**Robot vacuum and mop with a self-emptying, mop-washing dock**

**Who and why**
- Busy households with hard floors, rugs and pets. They want clean floors daily, and to touch dirt and dirty water only every week or two.
- The robot sweeps, sucks and mops. The dock charges it, empties its dust, refills its water, and washes and dries its mop.

**Business**
- 50,000 a year.
- Factory cost: £160 for robot and dock together.

**Size and mass**
- Robot body: at most 390 mm across, and low enough for furniture 115 mm off the floor.
- Dock with the robot parked: at most 450 mm wide, 450 mm deep without the cord, and 500 mm high.
- Both together, dry: at most 15 kg.

**Capacity**
- Dock: at least 3 L of clean water, 2.5 L of used water and 2 L of dust.
- Robot: at least 0.2 L of dirt, weighing up to 0.35 kg.

**Duty**
- At least 45 minutes at full suction on one charge, mopping included.
- Crosses door sills 15 mm high.
- Keeps a wet mop off rugs with pile up to 8 mm.

**Use and care**
- A full water container is carried in one hand.
- Hair is cleared from the sweeping parts without tools.
- The dock must stay standing when its containers are full.

**Environment**
- Indoors, 5 to 35 °C: tap water, floor cleaner, grit, hair and wet dust.

**Supply and standards**
- 230 V, 1,100 W at most, with a BS 1363 plug.
- Household appliance safety to EN 60335-1 and EN 60335-2-2.

## Design

**Stacking a washing station over a robot**

The footprint decides the layout. A 350 mm robot leaves 100 mm of the permitted depth behind it, and a mains blower in its box needs 121 mm. Beside a 368 mm bay, a 450 mm width leaves 82 mm. So containers and blower go above the robot. The dock becomes 410 mm wide, 400 mm deep and 471 mm high.

Under the robot's tail I need a wash tray, a basin and a dust duct, which puts the mop centres about 40 mm up. A level platform would leave 100 mm of depth for a 40 mm climb, or 22°. A robot of 4 kg with 0.35 kg of dirt then needs 4.35 × 9.81 × sin 22° = 16 N, or 0.28 N m at each 70 mm wheel. I slope the whole parking place at 7° instead: 5.2 N and 0.09 N m. The robot reverses in, so its mops end over the deep part.

The water's centre lies 131 mm from the dock's back, only 19 mm behind the front feet. Two toes under the ramp reach forward to 235 mm, 1 mm off the floor, and catch the dock when it starts to tip.

**One gearbox for five jobs**

Wheels, mops and side brush all want 80 to 180 rpm. Three tailored gearboxes would be smaller, but the cost aim favours one set of moulds making 250,000 boxes a year. Three spur stages of 3, 5 and 4 give 60:1 behind a brushed 370 motor. The side brush carries a box far stronger than it needs; I accept that.

- Wheels: 0.2 N m rated at 82 rpm is 1.7 W, from a 5 W motor. That is twice what the slope asks.
- Mops: 4.4 N of weight and 3.2 N of springs put up to 7.6 N on the two pads together. Friction 0.8 and a mean radius of 46 mm then need 3.8 × 0.8 × 0.046 = 0.14 N m each. They are rated 0.15 N m at 180 rpm, 2.8 W from 8 W.
- Side brush: I allow 0.4 N at the 75 mm bristle tips, or 0.03 N m.
- Roller: I allow 2 N of drag at 20 mm, or 0.04 N m. At 1,200 rpm that is 5 W, too fast for the common box, so it gets two stages of 8.4:1.

At the wheel's 0.6 N m peak, the last mesh carries 0.6 / 0.0192 = 31 N. On a 5 mm face of module 0.8, with a form factor of 0.3, that is 26 MPa in the nylon pinion; damp nylon yields near 45. Half the robot's weight, 21 N, overhangs the bushes and puts 43 N on the nearer one: 1.4 MPa on 10 × 3 mm.

The gear case is also the wheel's trailing arm. A spring stretched from 64 to 98 mm pulls with about 15 N, 41 mm above the pivot, which gives 10.6 N at the tyre. Ribbed saddles under the deck take the rest close to the axle. The arm drops 30°.

**Sills, rugs and a heavy tail**

A 24 mm caster can't climb a 15 mm sill, which is higher than its axle. The strip under the bumper is therefore a 40° ramp from 14.6 to 19.6 mm, and skids beside the caster, 4.5 mm off the floor, lead the sill under it. The roller floats in its own frame on two floor skids, so within its float the fins press 0.5 mm into the floor, whatever height the body rides at.

A flat mop plate would need a scrubbing drive in the dock. Two turning discs scrub themselves on the tray's ribs. Their 136 mm pads stand 136 mm apart, so they touch and leave no stripe. One screw lifts both by 10 mm. At the top it holds about 4.4 N of weight and 6.4 N of springs; an M4 screw at 0.008 N m and 20% efficiency gives 14 N.

With mops raised and the bin full, the tail could outweigh the nose. A 0.35 kg steel block 114 mm ahead of the axle gives 40 kg mm, against 23 for dirt and water behind it. The raised mop unit, 0.45 kg about 100 mm back, adds some 45, so the whole robot's balance must still be summed. The block is dead mass, but cheaper than moving the battery and everything round it.

**Water, dust and mains in one tower**

Each water tank lifts out by a grip moulded across its lid. A full one weighs about 4 kg: 39 N on a 117 mm bridge, 44 × 4 mm, is about 10 MPa, comfortable for ABS. Standpipes let every port sit in the tank's floor, so the tanks drop onto foam seats with no hoses to undo. Wells, overflow and air pump drain into the basin, where a probe stops the water before it floods.

The mains parts stand in a walled box between bay roof and inner frame. Those pieces, with the shell, rear cover and blower box, are flame-retardant PC-ABS. Everything else large is plain ABS, which serves the cost aim.

**Making and buying**

At 50,000 a year nearly every shaped piece is injection moulded. Most walls run from about 1.5 to 3.5 mm, with 0.5 to 0.6° of draft on deep faces, and tall pillars are cored from behind. Gears are acetal against nylon; latches, caster wheel and guide rollers are acetal; windows are dark polycarbonate. Flat seals and foam filters are die-cut, straight pipes are sawn PVC tube, and the roller is a cut TPE profile on a hexagon shaft.

I buy motors, fan, blower, pumps, valve, lidar, battery, sensors, power supply and dust bag. The lidar's turret costs 19 mm above the lid, but it maps in the dark under beds.

**Leads, assembly and care**

The robot is built upward from its chassis: sensors, caster, side-brush gearbox, roller frame, wheel arms, mop unit, fan, main board. The top shell carries its own lidar, tank and pump. Its leads and drip hoses are long enough to plug in while it is held 80 mm above its seat; nine screws from below then close it. The dock also grows upward: base, dryers, bay wall, roof with electrics and pumps, frame with blower, then shell and rear cover. Its hoses are silicone.

The roller's guard unclips, and the roller slides 4 mm and drops out. Mops and side brush hang on magnets. The bin lifts out under a magnetic lid, and the battery door has three screws.

**Check against the brief**

- Robot size: met; about 351 mm over the rubbing strip, 370 mm slantwise over a mop pad, 102 mm high. The soft side bristles reach further.
- Dock size: met; 410 × 400 × 471 mm, without cord, bush, fuse holder and screw heads.
- Mass: not shown; the specified 13 kg, against 15, needs a sum of all pieces.
- Clean water: met; 191 cm² × 185 mm is 3.5 L, of which 3.2 L lies above the valve's mouth.
- Used water: met; 2.6 L before the water reaches the float. It holds less than the clean tank, so it can stop a wash early.
- Dust: to be tested. The bag is rated 2.85 L, but only the part below the mouth of its inlet fills. With the container level with the tank lids, that would be about 1.8 L, 0.2 L too little. So bag, container and inlet pipe stand 20 mm taller: 175 cm² × 20 mm adds 0.35 L, for about 2.15 L, which a filling trial must prove.
- Robot dirt: to be tested. The bin's 0.34 L, less filter, sponge and the space behind them, leaves about 0.27 L, but the inlet flap hangs low in it, and a heap may jam the flap before that; if so, the inlet must move up. The 0.35 kg is in the balance above.
- Running time: to be tested. 35 W for the fan, 29 W for the drives at half efficiency and 5 W of electronics draw 69 W from 75 Wh, about 65 minutes.
- Sills: to be tested, but first the wheels' current limit must rise: square on a 15 mm edge, 21 N at 29 mm takes 0.6 N m per wheel, all of its peak.
- Rugs: to be tested. Raised pads clear the floor by 9.5 mm, only 1.5 mm above an 8 mm pile, and their wet edges may sag; then the lift must grow.
- One-hand carrying: to be tested. The grip is strong enough, but hinge and latch carry the tank too and need a loaded trial. The standpipes are open, so a full tank must stay upright.
- Hair without tools: met for roller and side brush.
- Standing when full: to be tested with a push at the top.
- Power: not shown; 1,000 W of blower and 60 W at 85% efficiency make 1,071 W, but a blower 3% over its rating breaks the limit. Its order must cap it at 1,029 W.
- Safety standards: to be tested.
- Environment: open. Loaded ABS needs soaking in floor cleaner, the gearboxes a run in wet grit, and the battery charging at 5 and 35 °C.
- A week or two between emptyings: unproven until each wash's water and each day's dust are measured.
- Cost: not costed; a priced parts list must show the £160 before tooling. The common gearbox, brushed motors and plain ABS serve it.

My main worry is docking. When the wheels reach the ramp's foot, the raised pads already meet the slope behind them, so the tail slides up on them until the tyres climb. The arms' drop keeps the tyres down, but wear and grip need trials.

design.py (build123d, millimetres) builds the pieces and their assembly, and ends with product, the parts list, where each made piece names the folder of its shop programs. Its other words: bodies: what moves as one, the first standing still; joins: how the copies of a body hold; joints: a tree, each at 0 in the pose drawn; stops: copies that meet at the end of a range; couples: gears, screws, belts and cables; followers: pushed along until they touch; springs: their two ends; cables: drawn only; order: each copy with the way it comes from, and how far; show: about six seconds of the product at work; bends: pressed aside as the other moves; limbs: a latch, tab or flap that bends as part of its piece; yearly: how many are made in a year; spec: the ratings, loads, sizes and flows of such a product; drives: what moves each axis; tools: tool points with their payload. Part 1 of 4:

FILE: design.py
"""Robot vacuum and mop, parked in its emptying and mop-washing dock."""
import math
from functools import cache

from build123d import *


DRAFT, SHUT_OFF = 0.6, 3
SIDES = (-1, 1)
PILOT = {2.2: 1.8, 2.9: 2.4, 3.5: 2.9, 4.2: 3.35}  # cored holes for ST tapping screws
PILOT_DEPTH = 9.5  # of a straight pilot hole
CLEAR = {2.2: 2.6, 2.9: 3.4, 3.5: 4.2}
BOSS = {2.2: 5, 2.9: 6.4, 3.5: 7.6}
HEAD = {2.2: (4.2, 1.83), 2.5: (5, 2.1), 2.9: (5.5, 2.41), 3.5: (6.6, 2.9), 4.2: (8, 3.4)}

# The robot's own frame: origin on its running plane under the axle, nose toward -y.
SLOPE, PARK_Y, PARK_Z, TRAVEL = 7, -217, 27, 85
ROBOT = Location((0, PARK_Y, PARK_Z), (SLOPE, 0, 0))
BODY_R, SKIN = 175, 2.4
SKIRT_Z, RIM_Z, RIM_R = 20, 82.3, 166
DECK_Z, DECK_TOP, DECK_FRONT_R = 78, 80.3, 167.5
LID_R, LID_TOP = 161.5, 83
SHELL_END, BUMPER_END, BUMP = 1, -5, 4
WINDOW_X, WINDOW_Z = 130, (31, 75)
SIDE_WINDOW_Y, SIDE_WINDOW_Z = (-65, -28), (42, 61)
RUB_Z, RUB_ARC = (21, 27), 82
KEY_R, KEY_ARC = (131, 149), 15
LIDAR_Y, TURRET_D, RING_D, ROBOT_H = -69, 72, 90, 102
CAP_H, CAP_T, CAP_BEND = 6.5, 0.5, 1.5

# Chassis and what stands on it
FLOOR_Z, FLOOR_TOP, NOSE_R, TAIL_R = 17, 19.5, 163, 172
PILLAR_TOP = 64
ARCH_PILLARS = ((157, 25), (96, 38))
SHELL_SCREWS = [(s * x, y) for s in SIDES for x, y in (*ARCH_PILLARS, (75, 146), (132, -82))] + [(42, -142)]
STRIP_Z, STRIP_R, STRIP_SCREW_R, STRIP_SCREW_ARCS = 14.6, 152, 170, (-75, -45, -10, 10, 45, 75)
STRIP_RAMP, STRIP_LAND, STRIP_SEAT = 40, 0.4, 18.5
BUMPER_PEGS = [(s * 95, -126) for s in SIDES]
SPRING_X, SPRING_Z, SPRING_Y = 78, 68, (-150, -132)
FLAG_X, FLAG_Z = 110, 66
BATTERY_BAY, BATTERY_Z, BAY_TOP = (-54, 86, -95, -55), (12, 49), 51.5
DOOR_SCREWS, DOOR_SKIDS, SKID_W = [(-20, -102), (72, -102), (-62, -70)], (-44, 18, 80), 1.8
MAIN_BOARD, BOARD_Z, BOARD_T = (-70, 88, -112, -42), 58.5, 1.6
BOARD_SCREWS = [(x, y) for x in (-47, 79) for y in (-60, -90)]
CASTER_Y, CASTER_D, CASTER_TRAIL, CASTER_WELL_D, CASTER_SEAT, CASTER_TOP = -130, 24, 7, 46, 29, 42
CASTER_SKID_X, CASTER_SKID_Z, CASTER_SKID_L, CASTER_SKID_SOLE = 25, 4.5, 30, 5
CLIFF_SENSORS = [(s * x, y, 90 - s * a) for s in SIDES for x, y, a in ((66, -132, 0), (116, -76, -90))]
SENSOR_EAR, SENSOR_H = 11, 8
OBSTACLE_SCREWS, OBSTACLE_Z = [(s * 14, -145) for s in SIDES], 45
WALL_SENSOR, WALL_SENSOR_Z = (-156, -44, 90), 47
DROP_SENSORS = [(s * 134, -66, 90 + s * 90) for s in SIDES]
BUMP_SENSORS = [(s * FLAG_X, -113, 90 + s * 90) for s in SIDES]
REAR_SENSORS, HANGER_Z = [(s * 26, 163, 90 + s * 90) for s in SIDES], 70
SPEAKER, SPEAKER_D = (44, -116), 28
WEIGHT, WEIGHT_Z, WEIGHT_SCREWS = (26, 102, -129, -99), (32.5, 52.5), [(73, -114), (95, -114)]
BATTERY_PLUG = (47, -80)
LIDAR_SCREW_R, LIDAR_EAR_Z = 42, 69
LID_MAGNETS = [(s * x, y) for s in SIDES for x, y in ((100, -95), (130, 20))]
KEY_BOARD, KEY_BOARD_Z, KEY_X, POWER_SWITCH = (-28, 28, -148, -122), 70, 12, (-13, -126.5)
KEY_Y, KEY_H, KEY_SCREWS = -139, 5.1, [(s * 23, -130) for s in SIDES]

# One 60:1 spur gearbox serves both wheels, both mops and the side brush
FINE, COARSE, PINION_TEETH, SHIFT, BACKLASH = 0.5, 0.8, 12, 0.35, 0.06
FIRST_TEETH, SECOND_TEETH, OUTPUT_TEETH = 36, 60, 48
SECOND_U = COARSE * (OUTPUT_TEETH + PINION_TEETH) / 2
FIRST_U = SECOND_U + FINE * (SECOND_TEETH + PINION_TEETH) / 2
MOTOR_U = FIRST_U + FINE * (FIRST_TEETH + PINION_TEETH) / 2
CASE_H, CASE_WALL, CASE_R, CASE_MOTOR_R, END_PLAY, THRUST = 14, 2, 23, 14, 0.2, 0.4
EAR_V, EAR_D, ROD_D, GEAR_PIN_D, GUIDE_PIN_D = 21, 9, 3, 2, 5
BRACE_T, BRACE_SPREAD, BRACE_FOOT_V = 1.7, (3.2, 7.5), 11
CASE_SCREWS = [(8, -25.2), (8, 25.2), (70.8, 0)]
JOURNAL_D, BUSH_D, BUSH_L, FLANGE_D, FLANGE_T, HEX, MAGNET_D, MAGNET_H = 10, 11, 3, 15, 0.5, 6, 7, 3
MOTOR_D, MOTOR_L, MOTOR_SHAFT_D, MOTOR_SCREW_V, MOTOR_THREAD_L = 24.4, 30.8, 2, 8.5, 3.6  # 370 can

# Wheels on trailing arms
WHEEL_D, WHEEL_W, TRACK, HUB_D, TREADS, ARCH_GAP = 70, 20, 235, 60, 24, 4
ARM_X, ARM_RISE, ARM_DROP = 144, 15, 30
ARM_EAR_X, ARM_SPRING_X, ARM_POST_Y, ANCHOR_D, SPRING_WIRE = 136, 146, 46, 4.2, 0.9
SADDLE_Y, SADDLE_L = -15, 12
WHEEL_Z = ARM_X - TRACK / 2 - WHEEL_W / 2  # the wheel's near face, in the gearbox's frame

# Roller on its floating frame
ROLLER_D, ROLLER_X, ROLLER_Y, ROLLER_FINS, FIN_PRESS, ROLLER_BORE = 40, (-85, 82), -20, 6, 0.5, 5.8
HOOD_R, HOOD_X, HOOD_Z, GUARD_Z = 23.5, 88.5, 6, 3.6
FLOAT_Y, FLOAT_Z, FLOAT_X, FLOAT_ANGLE, SINK_ANGLE = 14, 40.5, 42, 9, 3
FRAME_RESTS, REST_T = [(-82, -70, -56, -42), (HOOD_X - 1, HOOD_X + 7, -42, -34)], 2.5
GUARD_SKID_X, GUARD_SOLE_Y = 87, (-24, -18)
BELLOWS_T, BELLOWS_LAP, BELLOWS_REACH, BELLOWS_R, BELLOWS_CURL, BELLOWS_GLUE = 0.8, 4, 4.9, 4, 135, 0.1
ROLLER_GEAR_TEETH, IDLER_TEETH, ROLLER_PINION_TEETH, ROLLER_LEAN = 38, 48, 18, 30
ROLLER_SECOND_U = COARSE * (ROLLER_GEAR_TEETH + PINION_TEETH) / 2
ROLLER_MOTOR_U = ROLLER_SECOND_U + FINE * (IDLER_TEETH + ROLLER_PINION_TEETH) / 2
ROLLER_LEAD_IN = 0.4
ROLLER_SCREWS = [(22, -EAR_V), (22, EAR_V)]
CATCH_X, INTAKE_W, GUARD_RAMP, FRONT_CATCH_RISE = 62, 32, 33, 6.5

BIN_X, BIN_Y, BIN_TOP, BIN_WALL, BIN_GATE = 82, (27, 71), 75, 1.8, (45, 49)
PORT_W, PORT_H, PORT_RIM, OUTLET_Z, PORT_GAP = 52, 15, 4, 38.5, 4.1
EMPTY_Y, EMPTY_PORT, SNOUT_Z = 41, (42, 29, 10), 7.6
STUD_D, EMPTYING_STUDS, INLET_STUDS = 2.6, [(s * 8, 32) for s in SIDES], [(s * 14, 57) for s in SIDES]
FAN_Y, FAN_D, PLENUM_TOP, FAN_Z = 112, 66, 50, 51.5
FAN_SCREWS = [(s * 35, 89) for s in SIDES]
EXHAUST_Y, EXHAUST_Z = 128, 60

# Mops, their lift and their water; side brush
MOP_X, MOP_Y, DISC_D, PAD_T, MOP_CASE_Z, MOP_TURN, MOP_LIFT, MOP_FLOAT = 68, 106, 112, 4, 21.5, 24, 10, 1.5
PAD_D = 2 * MOP_X  # the pads touch, and leave no stripe
CARRIER_Z, CARRIER_TOP, GUIDE_Z, SLEEVE_TOP, PAD_PRESS, INSERT_D = 37.6, 39.8, 27, 54, 0.5, 5
GUIDES, LIFT_Y, LIFT_Z, LIFT_PITCH = [(s * 38, 147) for s in SIDES], 153, 45, 0.7
LIFT_SCREWS, SHOE_TIPS, SHOE_T = [(s * 13, 157) for s in SIDES], [(s * 21, LIFT_Y) for s in SIDES], 3
SHOE_TOP = LIFT_Z - MOP_LIFT
WATER_TANK, WATER_Z, WATER_TOP = (-104, -45, 82, 136), 52.6, 76
WATER_SCREWS, PUMP_SCREWS = [(-109, 108), (-40, 112)], [(40, 101), (100, 101)]
WATER_OUTLET, OVERFLOW, FUNNEL_TOP, DRIPS, SPIGOT_D, SPIGOT_L = (91, 58.5), (-99, 131), 49, [(s * 44, 80) for s in SIDES], 3.4, 7
REFILL_X, REFILL_Z, CONTACT_X, CONTACT_Z, CONTACT_Y, CONTACT_T, REFILL_TIP, FUNNEL_D = -58, 63, 14, 44, 173.2, 0.5, 153.5, 12.4
BRUSH_X, BRUSH_Y, BRUSH_CASE_Z, BRUSH_TURN, BRUSH_R = -105, -96, 30, -32.5, 75  # the bristles reach 5 past the flank

# Dock: its back stands at y = 0.
DOCK_X, DOCK_DEPTH, DOCK_H, DOCK_WALL = 205, 400, 471, 3.5
BASE_Y, BASE_TOP, BASE_KINK, FOOT_H, CHEEK = -167, 38, -92, 1, 2.2
RAMP_CORNER, RAMP_FIELD, TRACK_X, RIB_PITCH = 42, 150, (93, 147), 8
ROOF_Z, ROOF_TOP, BAY_X, BAY_Y, BAY_R = 138, 141.5, 184, -42, 100
SHELL_Y, SHELL_FLAT, SHELL_CHAMFER_Y = -240, 160, -221
DECK_FRONT_Z, DECK_REAR_Z, DECK_KINK = 332, 403, -37
BEACON_Y, BEACON_X, BEACON_Z = -143, 194, 127
VENT_Y, VENT_Z, VENT_D = -101, 86.5, 1.6
LIGHT_X, LIGHT_Z, LIGHT_W, LIGHT_H = 134, 145.5, 11, 3.6
GUIDE_ROLLERS, GUIDE_ROLLER_Z = [(s * 168, -152) for s in SIDES], (51, 112)
TANK_X, TANK_HALF, TANK_Y, TANK_R, TANK_RIM, TANK_WALL = 133, 58, (-225, -37), (20, 10), 404, 3.5
LID_STEP, TANK_TOP, GRIP_Y, GRIP_H, GRIP_W, GRIP_T = 412, 451, (-182, -65), 33, 44, 4
DUST_X, DUST_Y = 62.5, (-228, -34)
LATCH_W, LATCH_Z, LATCH_Y, LATCH_PIN, TONGUE_W = 41, (373, 428), -240, (-234, 421), 8

# Inside the dock
BASIN_X, BASIN_TOP, BASIN_T, BASIN_FALL, APRON_X, APRON_Y, RECESS_X = 156, 24.5, 2.5, 1, 125, -186, 53
SUMP, SUMP_Z, SUCTION_D, SUCTION_L = (42, -19.5), 12, 8, 40
PROBE, PROBE_Z, FLOOD_Z = (-37, -14, 180), 34, 28
POCKET_Y, POCKET_H, RAIL_X, RAIL_H = 11.4, 1.4, 30, 9
RISER_Y, RISER_D, RISER_WALL, RISER_Z = -21.8, 32, 1.8, (22.5, 256)
BASE_PILLARS = [(s * x, y) for s in SIDES for x, y in ((190, -15), (194.5, -135))]
WALL_RIB_X, WALL_RIB_Y, WALL_RIB_L, WALL_RIB_T, WALL_RIB_H, WALL_PLAY = 170, -35, 8, 2, 4, 0.3
FEET = [(s * 186, y) for s in SIDES for y in (-35, -150)]
PLATE_SCREWS, PLATE_TOP, PLATE_SEAT = [(s * x, y) for s in SIDES for x, y in ((170, -14), (190, -110))], 4, 9
RAMP_PEGS, DUCT_SCREWS = [(s * 40, -194.5) for s in SIDES], [(s * 36, -105) for s in SIDES]
TOE_X, TOE_Y, TOE_TOP = 197, -235, 18
DRYER_X, DRYER_Y, DRYER_EAR, CHUTE_W = 83, -22, (29, 8), 34
DRYER_SCREWS = [(s * (DRYER_X + DRYER_EAR[0]), DRYER_Y + t * DRYER_EAR[1]) for s in SIDES for t in SIDES]
ROOF_PILLARS = [(s * x, y) for s in SIDES for x, y in ((178, -50), (180, -131), (86, -45))]  # all outside the mains box
BOX_X, BOX_WING_X, BOX_Y, BOX_WALL = 67, 170, (-214, -142), 3.2
FRAME_Z, FRAME_TOP, TANK_Z, HUMP_X, PLATFORM_Z, PLATFORM_TOP = 203, 206.5, 209.5, 69, 278, 281.5
TANK_PORT_X, TANK_PORT_Y, PIPE_D, CATCH_Z, LID_PIN = 22, -55.5, 12, 384, (-25, 408.2)
WELL_TOP, BAG_Y, BAG_INLET_Z, BLOWER_Y, BLOWER_D, BLOWER_Z = 326, -58, 415, -150, 105, 163
BAG_Z, FLOOR_RIBS, FLOOR_RIB_T, DUST_RIM_H, FOAM_D, GRID_D, GRID_T = PLATFORM_TOP + 12, 12, 1.8, 4, 70, 81, 2.5
BAG_RIBS, BAG_RIB_H, BAG_RIB_T, BAG_RIB_LEAD = range(-180, -67, 16), 4, 3.5, 10
BLOWER_SCREWS = [(s * 46, BLOWER_Y + t * 48) for s in SIDES for t in SIDES]
HATCH_X, HATCH_Z, REAR_SCREW_X, REAR_SCREW_Z = 135, (141.5, FRAME_Z - 0.5), (120, 160), (146.5, FRAME_Z - 5.5)
CORD, FUSE, CORD_PANEL = (44, 165), (44, 188), 2.2
STAND_Z = 149
DOCK_PUMPS, DOCK_PUMP_EAR, VALVE, VALVE_EAR = [(s * 102, -108) for s in SIDES], 22, (-98, -68), 16
SUPPLY, SUPPLY_HOLES = (-125, -180), [(s * 34.95, t * 22.25) for s in SIDES for t in SIDES]  # 3 x 2 inch open frame
RELAY, RELAY_EAR, TERMINALS, TERMINAL_EAR = (-34, -66), 24, (42, -62), 16
DOCK_BOARD = (78, 168, -228, -158)
DOCK_BOARD_SCREWS = [(x, y) for x in (83, 163) for y in (-163, -213)]
BAG_SENSOR, EMPTY_SENSOR, FULL_SENSOR = (36, -60, 270), (-TANK_X + TANK_PORT_X, -71.5, 270), (TANK_X + TANK_PORT_X, -32.3, 180)
FLOAT_STOP_Z, FLOAT_H, FLOAT_RISE, HOOD_D, HOOD_H = 350, 14, 24, 22, 17
FULL_SENSOR_Z = FLOAT_STOP_Z + (FLOAT_H - SENSOR_H) / 2  # level with the sunken float: no field means that the tank is full or out
BEACONS, BEACON_TOP = [(s * 193.5, -155.5, 90) for s in SIDES], 134.5
WASH_X, WASH_Z, HOMING_X, HOMING_Z = 52, 46, 28, 110


# Sketches

def rect(x0, x1, y0, y1, r=0):
    return poly([(x0, y0), (x1, y0), (x1, y1), (x0, y1)], r)


def around(x, y, w, h, r=0):
    return rect(x - w / 2, x + w / 2, y - h / 2, y + h / 2, r)


def poly(points, r=0):
    """A polygon; a point's third number is the radius of that corner."""
    face = Face(Wire.make_polygon([p[:2] for p in points]))
    for p in points:
        if radius := p[2] if len(p) > 2 else r:
            face = face.fillet_2d(radius, [min(face.vertices(), key=lambda v: math.dist((v.X, v.Y), p[:2]))])
    return face if face.normal_at().Z > 0 else -face


def disc(d, x=0, y=0):
    return Face(Wire.make_circle(d / 2, Plane((x, y, 0))))


def discs(d, points):
    return [disc(d, *p[:2]) for p in points]


def ring(outer, inner, x=0, y=0):
    return less(disc(outer, x, y), disc(inner, x, y))


def hexagon(flats):
    return poly([polar(flats / math.sqrt(3), a) for a in range(0, 360, 60)])


def less(face, *others):
    return max((face - list(others)).faces(), key=lambda f: f.area)


def both(face, other):
    return (Sketch() + face & other).faces()[0]


def union(face, *others):
    return (face + list(others)).faces()[0]


def mirrored(points):
    """A half outline, completed across x = 0."""
    return points + [(-p[0], *p[1:]) for p in reversed(points) if p[0]]


def strip(points, width):
    """A wall of one width along a row of points, with mitred corners."""
    runs = [(Vector(b) - Vector(a)).normalized() for a, b in zip(points, points[1:])]
    mitres = [Vector(0, 0, width / 2).cross(a + b) / (1 + a.dot(b)) for a, b in zip(runs[:1] + runs, runs + runs[-1:])]
    left, right = ([tuple(Vector(p) + m * s)[:2] for p, m in zip(points, mitres)] for s in SIDES)
    return poly(left + right[::-1])


def polar(r, angle, x=0, y=0):
    return x + r * math.cos(math.radians(angle)), y + r * math.sin(math.radians(angle))


def sector(r0, r1, a0, a1):
    """Part of a ring; angles count from the nose toward +x."""
    arcs = [Edge.make_three_point_arc(*(polar(r, a - 90) for a in (a0, (a0 + a1) / 2, a1))) for r in (r0, r1)]
    face = Face(Wire([*arcs, *(Edge.make_line(arcs[0] @ t, arcs[1] @ t) for t in (0, 1))]))
    return face if face.normal_at().Z > 0 else -face


def hull(*circles):
    """The outline round circles (x, radius) that lie in a row on the x axis."""
    faces = [disc(2 * r, x) for x, r in circles]
    for (x0, r0), (x1, r1) in zip(circles, circles[1:]):
        a = math.degrees(math.acos((r0 - r1) / (x1 - x0)))
        faces.append(poly([polar(r0, -a, x0), polar(r1, -a, x1), polar(r1, a, x1), polar(r0, a, x0)]))
    return union(*faces)


def teeth(module, count):
    """Involute teeth, 20 degrees. Pinions are shifted out and have a tooth on +x; wheels are shifted in and have a gap there."""
    shift, first = (SHIFT, 0) if count < 20 else (-SHIFT, 180 / count)
    pitch, pressure = module * count / 2, math.radians(20)
    base, tip, root = pitch * math.cos(pressure), pitch + module * (0.95 + shift), pitch - module * (1.25 - shift)
    involute = lambda a: math.tan(a) - a
    half = lambda r: math.degrees((math.pi / 2 + 2 * shift * math.tan(pressure) - BACKLASH / module) / count + involute(pressure) - involute(math.acos(min(base / r, 1))))
    flank, edges = (root, (max(root, base) + tip) / 2, tip), []
    for k in range(count):
        a = first + 360 * k / count
        up, down = ([polar(r, a + s * half(r)) for r in flank] for s in SIDES)
        edges += [Edge.make_three_point_arc(*up), Edge.make_line(up[2], down[2]), Edge.make_three_point_arc(*down[::-1]),
                  Edge.make_line(down[0], polar(root, a + 360 / count - half(root)))]
    return Face(Wire(edges))


# Features

def prism(face, a, b, draft=DRAFT, along="z"):
    """The sketch at a, drawn to b. It narrows by the draft on its way; a negative draft widens it. Sketches across x are (y, z), across y (x, z)."""
    if along == "y":
        a, b = -a, -b
    solid = Solid.extrude(face.moved(Location((0, 0, a))), (0, 0, b - a))
    if draft:
        solid = solid.draft([f for f in solid.faces() if abs(f.normal_at().Z) < 1e-6], Plane((0, 0, a), z_dir=(0, 0, b - a)), draft)
    return solid.moved({"z": Plane.XY, "x": Plane.YZ, "y": Plane.XZ}[along].location)


def pad(faces, a, b, draft=DRAFT, along="z", mode=Mode.ADD):
    add([prism(f, a, b, draft, along) for f in (faces if isinstance(faces, list) else [faces])], mode=mode)


def pocket(faces, a, b, draft=DRAFT, along="z"):
    pad(faces, a, b, draft, along, Mode.SUBTRACT)


def holes(d, points, a, b, along="z"):
    pocket(discs(d, points), a, b, 0, along)


def cores(d, points, a, b, along="z"):
    """Deep moulded holes: they narrow from their mouth at a."""
    pocket(discs(d, points), a, b, 0.5, along)


def bosses(points, a, b, screw=2.9, depth=None):
    """Screw bosses from the wall at a to their seats at b. Low ones have a straight pilot; tall ones are cored down toward the wall."""
    height = abs(b - a)
    depth = depth or min(height, PILOT_DEPTH if height < 1.5 * PILOT_DEPTH else 10 * PILOT[screw])
    pad(discs(BOSS[screw] + height * 0.02, points), a, b)
    (cores if depth > PILOT_DEPTH else holes)(PILOT[screw], points, b, b + math.copysign(depth, a - b))


def blades(profile, spans, a, b):
    """A side profile of (y, z), cut into blades between pairs of x that are drafted from a to b."""
    add([prism(profile, x0 - 1, x1 + 1, 0, "x") & prism(rect(x0, x1, -500, 500), a, b) for x0, x1 in map(sorted, spans)])


def pillars(points, back, a, b, d, roof):
    """Hollow pillars from a to b, cored from the back of their plate up to a roof of that thickness."""
    pad(discs(d, points), a, b)
    pocket(discs(d - 3.6, points), back, b - roof)


def turned(profile, x=0, y=0):
    """A profile of (radius, z), revolved about an upright axis."""
    return Solid.revolve(poly(profile).moved(Plane.XZ.location), 360, Axis.Z).moved(Location((x, y, 0)))


def block(x0, x1, y0, y1, z0, z1):
    return prism(rect(x0, x1, y0, y1), z0, z1, 0)


def under(profile):
    """All that lies below a side profile of (y, z), given from back to front."""
    return prism(poly([(profile[0][0], -10), *profile, (profile[-1][0], -10)]), -300, 300, 0, "x")


def ear(sensor):
    """Where the screw of a sensor (x, y, turn) stands."""
    return polar(SENSOR_EAR, sensor[2], *sensor[:2])


def spot(place, x=0, y=0, z=0):
    return tuple(round(v, 4) for v in (place * Location((x, y, z))).position)


def way(place, x=0, y=0, z=1):
    return tuple(round(v, 6) for v in (place * Location((x, y, z))).position - place.position)


def ramp_z(y):
    """Height of the robot's running plane in the dock."""
    return PARK_Z + (y - PARK_Y) * math.tan(math.radians(SLOPE))


# Frames of the gearboxes, in the robot's frame
ARMS = [Plane((s * ARM_X, 0, WHEEL_D / 2), (0, *polar(1, 180 - ARM_RISE)), (-s, 0, 0)).location for s in SIDES]
MOPS = [Location((s * MOP_X, MOP_Y, MOP_CASE_Z), 90 - s * (90 + MOP_TURN)) for s in SIDES]
BRUSH = Location((BRUSH_X, BRUSH_Y, BRUSH_CASE_Z), BRUSH_TURN)
ROLLER = Plane((-HOOD_X - CASE_H, ROLLER_Y, ROLLER_D / 2), (0, *polar(1, 90 - ROLLER_LEAN)), (1, 0, 0)).location
ARM_PIVOT, ARM_HOOK = sorted((spot(ARMS[1], MOTOR_U, s * EAR_V)[1:] for s in SIDES), key=lambda p: p[1])
MOP_EARS = [spot(m, MOTOR_U, s * EAR_V)[:2] for m in MOPS for s in SIDES]
BRUSH_EARS = [spot(BRUSH, MOTOR_U, s * EAR_V)[:2] for s in SIDES]
ROLLER_EARS = [spot(ROLLER, *p)[1:] for p in ROLLER_SCREWS]
LIDAR_SCREWS = [polar(LIDAR_SCREW_R, a, 0, LIDAR_Y) for a in range(45, 360, 90)]
STRIP_SCREWS = [polar(STRIP_SCREW_R, a - 90) for a in STRIP_SCREW_ARCS]
COLLAR_TOP = SNOUT_Z - 4.4  # the snout squeezes the 6 mm seal on it by a quarter
PORT_Y = spot(ROBOT, 0, EMPTY_Y, COLLAR_TOP)[1]
CASE_FLARE = math.degrees(math.asin((CASE_R - CASE_MOTOR_R) / MOTOR_U))
ARM_FALL = math.radians(ARM_RISE + CASE_FLARE + ARM_DROP)
ARM_STOP_Y = ARM_PIVOT[0] + (EAR_V * math.cos(math.radians(CASE_FLARE)) - CASE_MOTOR_R + (ARM_PIVOT[1] - FLOOR_TOP) * math.cos(ARM_FALL)) / math.sin(ARM_FALL)
FLOATED = spot(Location((0, FLOAT_Y, FLOAT_Z), (-FLOAT_ANGLE, 0, 0)), 0, ROLLER_Y - FLOAT_Y, ROLLER_D / 2 - FLOAT_Z)


# Gearboxes

def case_outline(inset=0):
    return hull((0, CASE_R - inset), (MOTOR_U, CASE_MOTOR_R - inset))


def roller_case_outline(inset=0):
    return hull((0, 17.8 - inset), (ROLLER_MOTOR_U, CASE_MOTOR_R - inset))


def case_features(outline, ears, ties, pins, motor_u):
    """Motor plate with its wall, two mounting ears, the bush seat and the holes for pins and motor."""
    plate = CASE_H - CASE_WALL
    pad(outline(), CASE_H, CASE_WALL)
    pad(discs(EAR_D, ears) + ties, CASE_H, CASE_WALL)
    pocket(outline(1.7), CASE_WALL, plate)
    pad(disc(BUSH_D + 4), CASE_H, plate + BUSH_L, 0)
    holes(BUSH_D - 0.05, [(0, 0)], plate, plate + BUSH_L)
    cores(ROD_D + 0.3, ears, CASE_WALL, (CASE_WALL + CASE_H) / 2)
    cores(ROD_D + 0.3, ears, CASE_H, (CASE_WALL + CASE_H) / 2)
    for u in pins[:-1]:
        pad(disc(5, u), plate, plate - THRUST, 0)  # the first gear's thrust boss, which clears its gate
    holes(GEAR_PIN_D, [(u, 0) for u in pins], plate - THRUST, CASE_H)
    holes(6.5, [(motor_u, 0)], plate, CASE_H)
    holes(2.8, [(motor_u, s * MOTOR_SCREW_V) for s in SIDES], plate, CASE_H)


def cover_features(outline, lugs, pins):
    pad(union(outline(), *lugs), CASE_WALL, 0)
    pad(disc(BUSH_D + 4), 0, CASE_WALL - BUSH_L, 0)
    holes(BUSH_D - 0.05, [(0, 0)], CASE_WALL - BUSH_L, CASE_WALL)
    pad(disc(5, pins[-1]), CASE_WALL, CASE_WALL + THRUST, 0)  # the second gear's thrust boss, which clears its gate
    holes(GEAR_PIN_D + 0.06, [(u, 0) for u in pins], 0, CASE_WALL + THRUST)


def case_lugs():
    return [around(u, v * 0.88, 6, 12, 2.9) if v else around(u - 3, v, 12, 6, 2.9) for u, v in CASE_SCREWS]


def ear_braces(side):
    """Middle lines of the two splayed walls that tie an ear to the case. On a wheel's arm, one ear is the pivot and the other bears the spring."""
    at_ear, at_foot = BRACE_SPREAD
    return [[(MOTOR_U + t * at_ear, side * EAR_V), (MOTOR_U + t * at_foot, side * BRACE_FOOT_V)] for t in SIDES]


@cache
def make_gear_case():
    braces = [ear_braces(s) for s in SIDES]
    with BuildPart() as p:
        pad(case_lugs() + [poly(a + b[::-1]) for a, b in braces], CASE_H, CASE_H - CASE_WALL)
        case_features(case_outline, [(MOTOR_U, s * EAR_V) for s in SIDES], [strip(line, BRACE_T) for lines in braces for line in lines], (FIRST_U, SECOND_U), MOTOR_U)
        holes(CLEAR[2.2], CASE_SCREWS, CASE_H - CASE_WALL, CASE_H)
    return p.part


@cache
def make_gear_cover():
    with BuildPart() as p:
        cover_features(case_outline, case_lugs(), (FIRST_U, SECOND_U))
        bosses(CASE_SCREWS, CASE_WALL, CASE_H - CASE_WALL, 2.2, CASE_H - 2 * CASE_WALL)
    return p.part


@cache
def make_roller_case():
    with BuildPart() as p:
        case_features(roller_case_outline, ROLLER_SCREWS, [around(ROLLER_SCREWS[0][0], 0, 3, 2 * EAR_V)], (ROLLER_SECOND_U,), ROLLER_MOTOR_U)
    return p.part


@cache
def make_roller_cover():
    with BuildPart() as p:
        cover_features(roller_case_outline, [around(ROLLER_SCREWS[0][0], 0, EAR_D, 2 * EAR_V + EAR_D, 4.4)], (ROLLER_SECOND_U,))
        holes(CLEAR[2.9], ROLLER_SCREWS, 0, CASE_WALL)
    return p.part


GEAR_LOW, GEAR_HIGH = CASE_WALL + END_PLAY, CASE_H - CASE_WALL - END_PLAY
FIRST_FACE, SECOND_FACE, OUTPUT_FACE = 8.5, 5.5, (6.2, 11.2)
HUB_LOW, HUB_HIGH = CASE_WALL - BUSH_L - END_PLAY, CASE_H - CASE_WALL + BUSH_L + END_PLAY


def pinion(count, low, high):
    with BuildPart() as p:
        pad(teeth(FINE, count), low, high, 0)
        holes(MOTOR_SHAFT_D - 0.05, [(0, 0)], low, high)
    return p.part


@cache
def make_motor_pinion():
    return pinion(PINION_TEETH, 7.5, 11.5)


@cache
def make_roller_pinion():
    return pinion(ROLLER_PINION_TEETH, 2.6, 6.6)


def pin_bore():
    for end in (GEAR_LOW, GEAR_HIGH):
        cores(GEAR_PIN_D + 0.24, [(0, 0)], end, CASE_H / 2)


@cache
def make_first_gear():
    with BuildPart() as p:
        pad(teeth(FINE, FIRST_TEETH), FIRST_FACE, GEAR_HIGH - THRUST, 0)
        pad(teeth(FINE, PINION_TEETH), GEAR_LOW, FIRST_FACE, 0)
        pin_bore()
    return p.part


def compound_gear(count):
    with BuildPart() as p:
        pad(teeth(FINE, count), GEAR_LOW + THRUST, SECOND_FACE, 0)
        pad(teeth(COARSE, PINION_TEETH), SECOND_FACE, GEAR_HIGH, 0)
        pin_bore()
    return p.part


@cache
def make_second_gear():
    return compound_gear(SECOND_TEETH)


@cache
def make_roller_idler():
    return compound_gear(IDLER_TEETH)


def socket_gear(count, magnet=False):
    """A cored gear on a hub with two journals and a hexagon socket right through."""
    low, high = OUTPUT_FACE
    with BuildPart() as p:
        pad(teeth(COARSE, count), low, high, 0)
        web = ring(COARSE * count - 6.5, JOURNAL_D + 2)
        pocket(web, low, low + 1.3, 2)
        pocket(web, high, high - 1.3, 2)
        pad(disc(JOURNAL_D + 2), low, GEAR_LOW + FLANGE_T)
        pad(disc(JOURNAL_D + 2), high, GEAR_HIGH - FLANGE_T, 0)
        pad(disc(JOURNAL_D - 0.2), HUB_LOW, HUB_HIGH, 0)
        pocket(hexagon(HEX + 0.15), HUB_LOW, (HUB_LOW + HUB_HIGH) / 2, 0.5)
        pocket(hexagon(HEX + 0.15), HUB_HIGH, (HUB_LOW + HUB_HIGH) / 2, 0.5)
        if magnet:  # it seats on the hexagon's flats, so pulling a mop off can't draw it through
            holes(MAGNET_D - 0.08, [(0, 0)], HUB_HIGH - MAGNET_H, HUB_HIGH)
    return p.part


@cache
def make_output_gear():
    return socket_gear(OUTPUT_TEETH, magnet=True)


@cache
def make_roller_gear():
    with BuildPart() as p:
        add(socket_gear(ROLLER_GEAR_TEETH))
        pocket(hexagon(HEX + 0.15 + 2 * ROLLER_LEAD_IN), HUB_HIGH, HUB_HIGH - ROLLER_LEAD_IN - 0.1, 45)  # leads the roller's shaft in
    return p.part


# Wheels and caster

@cache
def make_wheel_hub():
    web = WHEEL_Z + 1
    with BuildPart() as p:
        pad(disc(HUB_D), web, WHEEL_Z + WHEEL_W - 1)
        pocket(disc(HUB_D - 4.4), WHEEL_Z + WHEEL_W - 1, web + 2.2)
        pad([around(0, 0, HUB_D - 3, 1.5).rotate(Axis.Z, a) for a in (0, 60, 120)] + [disc(8)], web + 2.2, web + 10)
        pad(disc(JOURNAL_D - 1), web, HUB_HIGH)
        pad(ring(BUSH_D + 8, BUSH_D + 5), web, CASE_H + 0.5)  # labyrinth round the bush boss
        pad(hexagon(HEX - 0.04), HUB_HIGH, HUB_LOW + 0.1, 0.5)
        cores(PILOT[2.9], [(0, 0)], HUB_LOW, HUB_LOW + 12)
        pocket(disc(3.6), web + 10, HUB_LOW + 13.5)
    return p.part


@cache
def make_tyre():
    low, high = WHEEL_Z, WHEEL_Z + WHEEL_W
    with BuildPart() as p:
        pad(less(disc(WHEEL_D), *(around(0, WHEEL_D / 2, 3, 4).rotate(Axis.Z, (k + 0.5) * 360 / TREADS) for k in range(TREADS))), low, high, 0)
        pocket(disc(HUB_D - 3), low, high, 0)
        pocket(disc(HUB_D), low + 1, high - 1)
    return p.part


@cache
def make_caster_fork():
    axle = CASTER_D / 2
    with BuildPart() as p:
        pad(union(disc(16), rect(-10.8, 10.8, -4, CASTER_TRAIL + 5, 1)), CASTER_SEAT - 0.5, CASTER_D + 1.5)
        pad([around(s * 9.5, 4, 2.4, 14) for s in SIDES], CASTER_D + 1.5, axle - 4)
        pad(disc(11), CASTER_SEAT - 0.5, CASTER_SEAT, 0)
        pad(disc(6.9), CASTER_SEAT, CASTER_TOP + 0.3, 0.5)
        cores(PILOT[2.9], [(0, 0)], CASTER_TOP + 0.3, CASTER_SEAT - 1)
        holes(ROD_D, [(CASTER_TRAIL, axle)], -11, 11, "x")
    return p.part


@cache
def make_caster_wheel():
    r = CASTER_D / 2
    with BuildPart() as p:
        add(turned([(1.68, -8), (r - 2, -8, 1), (r, 0), (r - 2, 8, 1), (1.68, 8), (1.6, 0)]))
        for s in SIDES:
            pocket(ring(CASTER_D - 8.5, 7), s * 8, s * 1.2, 1)
    return p.part


# Roller unit

def roller_section():
    fin = [(7, -1.4), (ROLLER_D / 2 + FIN_PRESS, -0.6), (ROLLER_D / 2 + FIN_PRESS, 0.6), (7, 1.4)]
    return [(Vector(*q).rotate(Axis.Z, 360 * k / ROLLER_FINS).X, Vector(*q).rotate(Axis.Z, 360 * k / ROLLER_FINS).Y) for k in range(ROLLER_FINS) for q in fin]


ROLLER_L, ROLLER_PLUG = ROLLER_X[1] - ROLLER_X[0], 4  # with the guard off, it slides out of the gear by this much and drops
ROLLER_START, SHAFT_START = CASE_H + HOOD_X + ROLLER_X[0], HUB_HIGH - ROLLER_PLUG
SHAFT_SHOULDER, SHAFT_END, SHAFT_TIP_D = ROLLER_START + ROLLER_L, ROLLER_START + ROLLER_L + 7, 4


@cache
def make_roller():
    with BuildPart() as p:
        pad(less(poly(roller_section()), hexagon(ROLLER_BORE)), ROLLER_START, ROLLER_START + ROLLER_L, 0)
    return p.part


@cache
def make_roller_shaft():
    with BuildPart() as p:
        pad(hexagon(HEX), SHAFT_START, SHAFT_SHOULDER, 0)
        pad(disc(SHAFT_TIP_D), SHAFT_SHOULDER, SHAFT_END, 0)
        chamfer(p.edges().sort_by(Axis.Z)[-1], 0.5)
    return p.part


@cache
def make_roller_cap():
    """Lies in the slot of the hood's end wall; a lug of the guard keeps it, and so the roller, from sliding out."""
    z = ROLLER_D / 2
    with BuildPart() as p:
        pad(disc(8, ROLLER_Y, z), HOOD_X - 2.3, ROLLER_X[1] + 0.1, 1, "x")
        pad(rect(ROLLER_Y - 5.9, ROLLER_Y + 5.9, HOOD_Z, z + 5.9), HOOD_X - 2.3, HOOD_X + 0.1, 0, "x")
        pad(disc(8, ROLLER_Y, z), HOOD_X + 0.1, HOOD_X + 2.5, 0, "x")
        holes(SHAFT_TIP_D + 0.2, [(ROLLER_Y, z)], ROLLER_X[1], HOOD_X + 1, "x")
    return p.part


def port(z, rim=0):
    return around(0, z, PORT_W + 2 * rim, PORT_H + 2 * rim, 2 + rim)


def hood_section(r):
    z, lean = ROLLER_D / 2, (ROLLER_D / 2 - HOOD_Z) * math.tan(math.radians(DRAFT))
    return union(both(disc(2 * r, ROLLER_Y, z), rect(-60, 60, z, 60)), poly([(ROLLER_Y - r - lean, HOOD_Z), (ROLLER_Y + r + lean, HOOD_Z), (ROLLER_Y + r, z), (ROLLER_Y - r, z)]))


def hood(wall=0):
    return prism(hood_section(HOOD_R - wall), -HOOD_X - 1, HOOD_X + 1, 0, "x") & prism(around(0, ROLLER_Y, 2 * (HOOD_X - wall), 80), HOOD_Z, 50, 0.5)


def hood_slots():
    """For the gearbox's boss at one end and the roller's cap at the other."""
    return [prism(around(s * HOOD_X, ROLLER_Y, 6, w), HOOD_Z, ROLLER_D / 2 + h) for s, w, h in ((-1, BUSH_D + 4.8, BUSH_D / 2 + 2.2), (1, 12.5, 6))]


MOUTH_Y, HOOD_BACK, LEDGE_Z = BIN_Y[0] - PORT_GAP, ROLLER_Y + HOOD_R + 0.5, 14
DUCT_Z = FLOAT_Z - PORT_H / 2 - PORT_RIM + 2
CATCH_RISES = {-1: FRONT_CATCH_RISE, 1: 0}


def guard_face(z):
    """Flat round the intake, and ramped ahead of it, so that a sill lifts the frame."""
    knee, run = ROLLER_Y - INTAKE_W / 2, 12
    nose = z + run * math.tan(math.radians(GUARD_RAMP))
    return under([(100, z), (knee, z), (knee - run, nose), (-100, nose)])


def rest_z(rest):
    """Underside of one of the frame's rests: its front edge meets the chassis when the frame has sunk."""
    sunk = math.radians(SINK_ANGLE)
    return FLOAT_Z + (FLOOR_TOP - FLOAT_Z + (FLOAT_Y - rest[2]) * math.sin(sunk)) / math.cos(sunk)


@cache
def make_roller_frame():
    (high_y, high_z), (low_y, low_z) = sorted(ROLLER_EARS)
    with BuildPart() as p:
        add(hood())
        for s, rise in CATCH_RISES.items():  # ledges for the guard's catches
            pad([around(t * CATCH_X, ROLLER_Y + s * (HOOD_R - 0.85 + rise / 100), 14, 3.9) for t in SIDES], HOOD_Z, LEDGE_Z + rise)
        # duct, its flange and the pivot arms
        pad(rect(-PORT_W / 2 - 2.4, PORT_W / 2 + 2.4, -12, MOUTH_Y - 1), DUCT_Z, 2 * FLOAT_Z - DUCT_Z)
        pad(around(0, MOUTH_Y - 1, PORT_W + 2 * PORT_RIM, 2.2), DUCT_Z, FLOAT_Z + PORT_H / 2 + PORT_RIM, 0.5)
        pad([around(s * (FLOAT_X - 2), 4, 3.6, 30) for s in SIDES], DUCT_Z, FLOAT_Z + 4.5)
        pad(rect(-FLOAT_X - 0.5, FLOAT_X + 0.5, -4, HOOD_BACK), DUCT_Z, HOOD_Z)
        # lugs for the gearbox, and two rests that end the frame's fall on the chassis
        pad(rect(-HOOD_X, -HOOD_X + 9, high_y - 3.3, high_y + 3.3), 38, high_z + 3.2)
        pad(rect(-HOOD_X, -HOOD_X + 9, -4, low_y + 3.3), low_z - 3.2, low_z + 3.2)
        pad(rect(-HOOD_X, -HOOD_X + 9, -4, HOOD_BACK), low_z - 3.2, HOOD_Z)
        for rest in FRAME_RESTS:
            pad(rect(*rest), rest_z(rest), rest_z(rest) + REST_T, 0)
        add([hood(2), *hood_slots(), guard_face(HOOD_Z)], mode=Mode.SUBTRACT)
        pocket(port(FLOAT_Z), MOUTH_Y + 1, -10, DRAFT, "y")
        cores(PILOT[2.9], ROLLER_EARS, -HOOD_X, -HOOD_X + 9, "x")
        for s in SIDES:
            holes(ROD_D + 0.2, [(FLOAT_Y, FLOAT_Z)], s * (FLOAT_X - 5), s * FLOAT_X, "x")
    return p.part


@cache
def make_duct_bellows():
    """40 Shore A. Its sleeve is bonded into the duct's mouth; its rolled lip lies lightly on the bin, where suction holds it, and leaves the frame free to float."""
    sleeve, root = PORT_W / 2 - BELLOWS_GLUE, BELLOWS_REACH - BELLOWS_R
    curl = sector(BELLOWS_R - BELLOWS_T, BELLOWS_R, 270 - BELLOWS_CURL, 270).moved(Location((sleeve + BELLOWS_R - BELLOWS_T, root)))
    section = union(rect(sleeve - BELLOWS_T, sleeve, -BELLOWS_LAP, root), curl)
    with BuildPart() as p:
        sweep(section.moved(Plane.XZ.location), port(0).outer_wire())
    return p.part


CATCH_REACH = HOOD_R + 1.2


def catch_windows():
    return [prism(around(t * CATCH_X, ROLLER_Y + s * (CATCH_REACH - 1.15), 8.6, 2.6), GUARD_Z + rise / 2, LEDGE_Z + rise + 0.05) for s, rise in CATCH_RISES.items() for t in SIDES]


@cache
def make_roller_guard():
    with BuildPart() as p:
        add((prism(around(0, ROLLER_Y, 2 * HOOD_X, 2 * CATCH_REACH + 3.4, 3), 0, LEDGE_Z, 0) & guard_face(HOOD_Z)) - guard_face(GUARD_Z))
        pad(around(HOOD_X, ROLLER_Y, 5.4, 12), HOOD_Z, GUARD_Z, 0)
        pad(rect(HOOD_X + 0.2, HOOD_X + 2.7, ROLLER_Y - 6, ROLLER_Y + 6), HOOD_Z, HOOD_Z + 4.5)
        pad([around(s * (HOOD_X - 3.7), ROLLER_Y + HOOD_R - 3.7, 3, 3) for s in SIDES], HOOD_Z, HOOD_Z + 2.5, 3)  # set it in the hood's corners
        pocket(around(sum(ROLLER_X) / 2, ROLLER_Y, ROLLER_L + 1, INTAKE_W, 1), HOOD_Z, GUARD_Z, 0)
        # two skids carry the frame on the floor, and so set the fins' depth whatever the body's height
        runner = poly([(ROLLER_Y - INTAKE_W / 2, GUARD_Z, 0), *((y, 0, 6) for y in GUARD_SOLE_Y), (ROLLER_Y + INTAKE_W / 2, GUARD_Z, 0)])
        blades(runner, [(s * GUARD_SKID_X - SKID_W / 2, s * GUARD_SKID_X + SKID_W / 2) for s in SIDES], GUARD_Z, 0)
        for s, rise in CATCH_RISES.items():
            root = HOOD_Z + 0.75 * rise
            hook = [(-0.7, root), (1.5, root), (1.2, LEDGE_Z + rise + 2.5), (0.3, LEDGE_Z + rise + 2.5), (-0.7, LEDGE_Z + rise + 0.5)]
            blades(poly([(ROLLER_Y + s * (CATCH_REACH + u), h) for u, h in hook]), [(t * CATCH_X - 4, t * CATCH_X + 4) for t in SIDES], root, LEDGE_Z + rise + 3)
        add(catch_windows(), mode=Mode.SUBTRACT)
    return p.part


# Mops and side brush

MAGNET_Z = HUB_HIGH - MAGNET_H
STEM_TOP = MAGNET_Z - HEAD[2.2][1]


def stem(foot, case_z):
    """A hollow stem whose hexagon plugs into an output gear; a steel screw in its tip hangs on the magnet there."""
    shoulder = case_z + HUB_LOW
    pad(disc(11), foot, shoulder)
    pad(hexagon(HEX - 0.04), shoulder, case_z + STEM_TOP, 0.5)
    pocket(disc(7), foot, shoulder - 2)
    cores(PILOT[2.2], [(0, 0)], case_z + STEM_TOP, shoulder - 1)


@cache
def make_mop_disc():
    with BuildPart() as p:
        pad(disc(DISC_D), PAD_T, PAD_T + 2.4)
        stem(PAD_T, MOP_CASE_Z)
        pocket([sector(24, 46, a, a + 30) for a in range(0, 360, 60)], PAD_T, PAD_T + 2.4, 0)  # water runs through to the pad
    return p.part


@cache
def make_mop_pad():
    with BuildPart() as p:
        pad(ring(PAD_D, 20), 0, PAD_T + PAD_PRESS, 0)
    return p.part

@cache
def make_mop_carrier():
    """Floats on two guide pins, and two springs press it down; the lift shoe picks it up by its two feet."""
    ears, sleeve = MOP_CASE_Z + CASE_H, GUIDE_Z + MOP_FLOAT
    back = [(120, 107), (98, 118.5), (88.5, 130), (66, 139)]
    rib = strip(mirrored([*back, GUIDES[1], (28, 143)]), 1.8)
    plate = poly(mirrored([(14, 136), (30, 126), (36, 112), (50, 92), (58, 80), (88, 77), (92, 62), (106, 57), (114, 58), (132, 101), (129, 109), *back, (45, 154), (25, 160), (18, 160), (18, 147)]))
    with BuildPart() as p:
        pad(union(plate, rib), CARRIER_Z, CARRIER_TOP, 0)
        pad(rib, CARRIER_Z, sleeve + 1)
        pad(discs(8, MOP_EARS) + [disc(4, *spot(m, 16)[:2]) for m in MOPS], CARRIER_Z, ears)
        pad(discs(4, SHOE_TIPS), CARRIER_Z, SHOE_TOP)
        pad(discs(10, GUIDES), CARRIER_Z, sleeve)
        pad(discs(10, GUIDES), CARRIER_TOP, SLEEVE_TOP)
        pad(discs(BOSS[2.9], MOP_EARS), CARRIER_TOP, 44)
        cores(PILOT[2.9], MOP_EARS, ears, 43)
        for end in (sleeve, SLEEVE_TOP):  # one guide runs in a slot, which takes up the shrinkage
            d = GUIDE_PIN_D + 0.2 + 2 * abs(end - CARRIER_Z) * math.tan(math.radians(0.5))
            pocket([disc(d, *GUIDES[0]), around(*GUIDES[1], d + 0.6, d, 2.6)], end, CARRIER_Z, 0.5)
        holes(MOTOR_D + 2, [spot(m, MOTOR_U) for m in MOPS], CARRIER_Z, CARRIER_TOP)
    return p.part


@cache
def make_lift_shoe():
    """Carries the lead screw's nut; the motor's two bosses keep it from turning."""
    low = SHOE_TOP - SHOE_T
    with BuildPart() as p:
        pad(around(0, LIFT_Y + 2, 2 * SHOE_TIPS[1][0] + 6, 17, 3), low, SHOE_TOP, 0)
        pad(disc(2 * INSERT_D, 0, LIFT_Y), low, SHOE_TOP - 5.5)
        holes(INSERT_D, [(0, LIFT_Y)], SHOE_TOP - 5.5, SHOE_TOP)
        holes(BOSS[2.9] + 1, LIFT_SCREWS, low, SHOE_TOP)
    return p.part


TUFT_Z, TUFT_D, TUFT_DROOP, TUFT_ROOT, TUFT_GRIP, TUFT_TURN = 10, 3, 11, 5, 10, -25


def tuft_place(side):
    return Location((0, 0, TUFT_Z), (0, 0, TUFT_TURN + 90 - 90 * side)) * Location((TUFT_ROOT, 0, 0), (0, 90 + TUFT_DROOP, 0))


def brush_blank():
    with BuildPart() as p:
        pad(disc(17), 6, 8, 0)
        pad(around(0, 0, 2 * (TUFT_ROOT + TUFT_GRIP), 4.6, 1.5).rotate(Axis.Z, TUFT_TURN), 6, 12.5)
        stem(6, BRUSH_CASE_Z)
    return p.part


@cache
def make_brush_hub():
    with BuildPart() as p:
        add(brush_blank())
        add([prism(disc(TUFT_D), 0, TUFT_GRIP + 2, 0).moved(tuft_place(s)) for s in SIDES], mode=Mode.SUBTRACT)
    return p.part


@cache
def make_felt_ring():
    with BuildPart() as p:
        pad(ring(20, 10.8), 0, 3, 0)
    return p.part


# The robot's body

def empty_port(grow=0, y=EMPTY_Y):
    width, length, corner = EMPTY_PORT
    return around(0, y, width + 2 * grow, length + 2 * grow, corner + grow)


def skids(places, root, tip, low):
    """Ramps under the floor, from a wall at y = root to their tips, on which a sill slides under."""
    blades(poly([(root, FLOOR_Z), (root, low), (tip, FLOOR_Z - 0.5), (tip, FLOOR_Z)]), [(x - SKID_W / 2, x + SKID_W / 2) for x in places], FLOOR_Z, low)


def battery_bay(grow=0):
    x0, x1, y0, y1 = BATTERY_BAY
    return rect(x0 - grow, x1 + grow, y0 - grow, y1 + grow, 2 + grow)


def anchor_hole(side):
    """For the screw on which an arm's spring hangs."""
    return prism(disc(PILOT[ANCHOR_D], ARM_POST_Y, ARM_HOOK[1]), side * (ARM_EAR_X + 6), side * (ARM_EAR_X - 7), 0.5, "x")


@cache
def make_chassis():
    caster, (pivot_y, pivot_z) = (0, CASTER_Y), ARM_PIVOT
    with BuildPart() as p:
        # floor and rim
        pad(union(disc(2 * NOSE_R), both(disc(2 * TAIL_R), rect(-200, 200, SHELL_END, 200))), FLOOR_TOP, FLOOR_Z, 0)
        pad([sector(NOSE_R - 1.8, NOSE_R, -88, 88), sector(TAIL_R - 1.8, TAIL_R, 92, 268)], FLOOR_TOP, 24)
        # battery bay, caster well and bin well
        pad(battery_bay(2.3), FLOOR_TOP, BAY_TOP)
        pad(disc(CASTER_WELL_D + 4.6, *caster), FLOOR_TOP, CASTER_SEAT + 2.5)
        pad(disc(12, *caster), CASTER_SEAT, CASTER_TOP)
        front, back, side, gap = BIN_Y[0] + 0.4, BIN_Y[1] - 0.1, BIN_X - 0.1, PORT_W / 2 + PORT_RIM + 1.5  # the front wall takes the port gasket's thrust
        well = [(52, front), (52, front - 2.4), (side + 2.4, front - 2.4), (side + 2.4, back + 2.4), (gap, back + 2.4), (gap, back), (side, back), (side, front)]
        pad([poly([(s * x, y) for x, y in well]) for s in SIDES], FLOOR_TOP, 66)
        pad(empty_port(2.3), FLOOR_Z, SNOUT_Z)
        for s, x in ((-1, 9), (1, 5)):
            wall = EMPTY_Y + s * (EMPTY_PORT[1] / 2 + 1.5)
            skids((-x, x), wall, wall + s * 15, SNOUT_Z)
        # a skid on each side of the caster takes a sill over from the lower strip, and leads it under the wheel
        runner = mirrored([(CASTER_SKID_SOLE / 2, CASTER_SKID_Z, 4), (CASTER_SKID_L / 2, FLOOR_Z - 0.5, 0), (CASTER_SKID_L / 2, FLOOR_Z, 0)])
        blades(poly([(CASTER_Y + u, z, r) for u, z, r in runner]), [(s * CASTER_SKID_X - SKID_W / 2, s * CASTER_SKID_X + SKID_W / 2) for s in SIDES], FLOOR_Z, CASTER_SKID_Z)
        # lugs of the wheel arms and the roller frame, spring posts, bumper pegs
        pad([around(s * x, pivot_y, 4.4, 8) for s in SIDES for x in (ARM_X - CASE_H - 2.4, ARM_X - CASE_WALL + 2.4)], FLOOR_TOP, pivot_z + 4)
        pad([around(s * (FLOAT_X + 2.2), FLOAT_Y, 4.4, 10) for s in SIDES], FLOOR_TOP, FLOAT_Z + 4.5)
        stays = (ARCH_PILLARS[0], (ARM_EAR_X, ARM_POST_Y), ARCH_PILLARS[1])  # tie each spring post to two of the shell's pillars
        pad([strip([(s * x, y) for x, y in stays], 2.2) for s in SIDES], FLOOR_TOP, 58)
        pillars([(s * ARM_EAR_X, ARM_POST_Y) for s in SIDES], FLOOR_Z, FLOOR_TOP, ARM_HOOK[1] + 4.5, 11.6, 9)
        add([anchor_hole(s) for s in SIDES], mode=Mode.SUBTRACT)
        pad([around(*q, 10, 3, 1) for q in BUMPER_PEGS], FLOOR_Z, STRIP_Z, 0)
        pad(ring(SPEAKER_D + 3.4, SPEAKER_D + 0.2, *SPEAKER), FLOOR_TOP, 24)
        # screw bosses and pillars
        pillars(SHELL_SCREWS, FLOOR_Z, FLOOR_TOP, PILLAR_TOP, 10.6, 2.5)
        bosses(BOARD_SCREWS, BAY_TOP, BOARD_Z, 2.2)
        bosses(WEIGHT_SCREWS, FLOOR_TOP, WEIGHT_Z[0], 3.5, 13)
        pad(around(WEIGHT[0] + 1.5, WEIGHT[3] - 2.5, 2.4, 9), FLOOR_TOP, WEIGHT_Z[0])
        bosses(BRUSH_EARS, FLOOR_TOP, BRUSH_CASE_Z + CASE_WALL)
        bosses(FAN_SCREWS, FLOOR_TOP, PLENUM_TOP - 2.5)
        bosses(LIFT_SCREWS, FLOOR_TOP, LIFT_Z)
        pad([around(*q, 1.8, 8) for q in SHOE_TIPS], FLOOR_TOP, SHOE_TOP - SHOE_T - MOP_FLOAT)  # the lift shoe's lower stops
        bosses(OBSTACLE_SCREWS, CASTER_SEAT + 2.5, OBSTACLE_Z, 2.2)
        bosses([ear(WALL_SENSOR)], FLOOR_TOP, WALL_SENSOR_Z + SENSOR_H - 2, 2.2)
        bosses([ear(c) for c in CLIFF_SENSORS], FLOOR_TOP, FLOOR_TOP + SENSOR_H - 2, 2.2)
        pad(discs(BOSS[2.9], DOOR_SCREWS) + discs(9.6, GUIDES), FLOOR_TOP, GUIDE_Z)
        holes(PILOT[2.9], DOOR_SCREWS, FLOOR_Z, GUIDE_Z - 1.5)
        holes(GUIDE_PIN_D, GUIDES, FLOOR_TOP - 0.5, GUIDE_Z)
        pocket(disc(6, *BIN_GATE), FLOOR_TOP, FLOOR_TOP - 0.4)  # clears the scar of the bin's gate
        holes(CLEAR[2.9], SHELL_SCREWS, PILLAR_TOP - 3, PILLAR_TOP)
        # openings
        pocket(battery_bay(), FLOOR_Z, BATTERY_Z[1] + 0.2)
        pocket(around(*BATTERY_PLUG, 10, 20, 2), BATTERY_Z[1], BAY_TOP, 0)
        pocket(disc(CASTER_WELL_D, *caster), FLOOR_Z, CASTER_SEAT)
        pocket(disc(7.1, *caster), CASTER_SEAT, CASTER_TOP, 0.5)
        pocket(empty_port(), SNOUT_Z, FLOOR_TOP)
        inner, outer = (TRACK / 2 + s * (WHEEL_W / 2 + ARCH_GAP) for s in SIDES)
        arch = [(inner, -39), (128.5, -39), (128.5, ARM_STOP_Y), (149.5, ARM_STOP_Y), (149.5, 28), (outer, 28), (outer, 38), (inner, 38)]
        hatch = poly([(-106, -41), (-90, -41), (-90, -52), (90, -52), (90, -31), (96, -31), (96, -9), (90, -9), (90, 8), (-106, 8)])
        pocket([poly([(s * x, y) for x, y in arch]) for s in SIDES] + [hatch], FLOOR_Z, FLOOR_TOP, 0)
        holes(BUSH_D + 5, [(s * MOP_X, MOP_Y) for s in SIDES], FLOOR_Z, FLOOR_TOP)
        holes(13, [(BRUSH_X, BRUSH_Y)], FLOOR_Z, FLOOR_TOP)
        # over the mops: spigots for the drip hoses, and the chute for the tank's overflow
        pad(discs(SPIGOT_D, DRIPS), FLOOR_TOP, FLOOR_TOP + SPIGOT_L)
        cores(1.5, DRIPS, FLOOR_TOP + SPIGOT_L, FLOOR_TOP)
        holes(1.5, DRIPS, FLOOR_Z, FLOOR_TOP)
        pad(disc(10, *OVERFLOW), FLOOR_TOP, FUNNEL_TOP)
        pocket(disc(7.4, *OVERFLOW), FLOOR_Z, FUNNEL_TOP)
        holes(6, CLIFF_SENSORS, FLOOR_Z, FLOOR_TOP)
        holes(3.4, [polar(r, a, *SPEAKER) for r, step in ((0, 360), (5.2, 60), (10.4, 30)) for a in range(0, 360, step)], FLOOR_Z, FLOOR_TOP)
        for s in SIDES:
            holes(ROD_D, [ARM_PIVOT], s * (ARM_X - CASE_H - 5), s * (ARM_X + 4), "x")
            holes(ROD_D, [(FLOAT_Y, FLOAT_Z)], s * FLOAT_X, s * (FLOAT_X + 5), "x")
    return p.part


def lean(z):
    """Outer radius of skirt and bumper at a height: they draw in by half a degree."""
    return BODY_R - (z - SKIRT_Z) * math.tan(math.radians(0.52))


def wall_ring(inner=0.0, outer=0.0, low=SKIRT_Z, high=RIM_Z):
    return turned([(lean(low) - SKIN + inner, low), (lean(low) + outer, low), (lean(high) + outer, high), (lean(high) - SKIN + inner, high)])


def rim_profile():
    """Skirt and rim, the same on bumper and top shell."""
    return [(BODY_R - SKIN, SKIRT_Z), (BODY_R, SKIRT_Z), (lean(RIM_Z), RIM_Z, 1.5), (RIM_R, RIM_Z)]


def rear_half():
    return prism(rect(-250, 250, SHELL_END - 0.3, 250), RIM_Z + 30, -10, 0.5)


def front_half():
    return prism(rect(-250, 250, -250, BUMPER_END + 0.5), RIM_Z + 30, -10, 0.5)


def arm_flank(y):
    """Height of the top of a wheel's gear case."""
    tilt = math.radians(ARM_RISE - CASE_FLARE)
    return WHEEL_D / 2 + (CASE_R - y * math.sin(tilt)) / math.cos(tilt)


GRILLE = [around(110, EXHAUST_Z + k * 4.4, 22, 2.4, 1) for k in (-1.5, -0.5, 0.5, 1.5)]
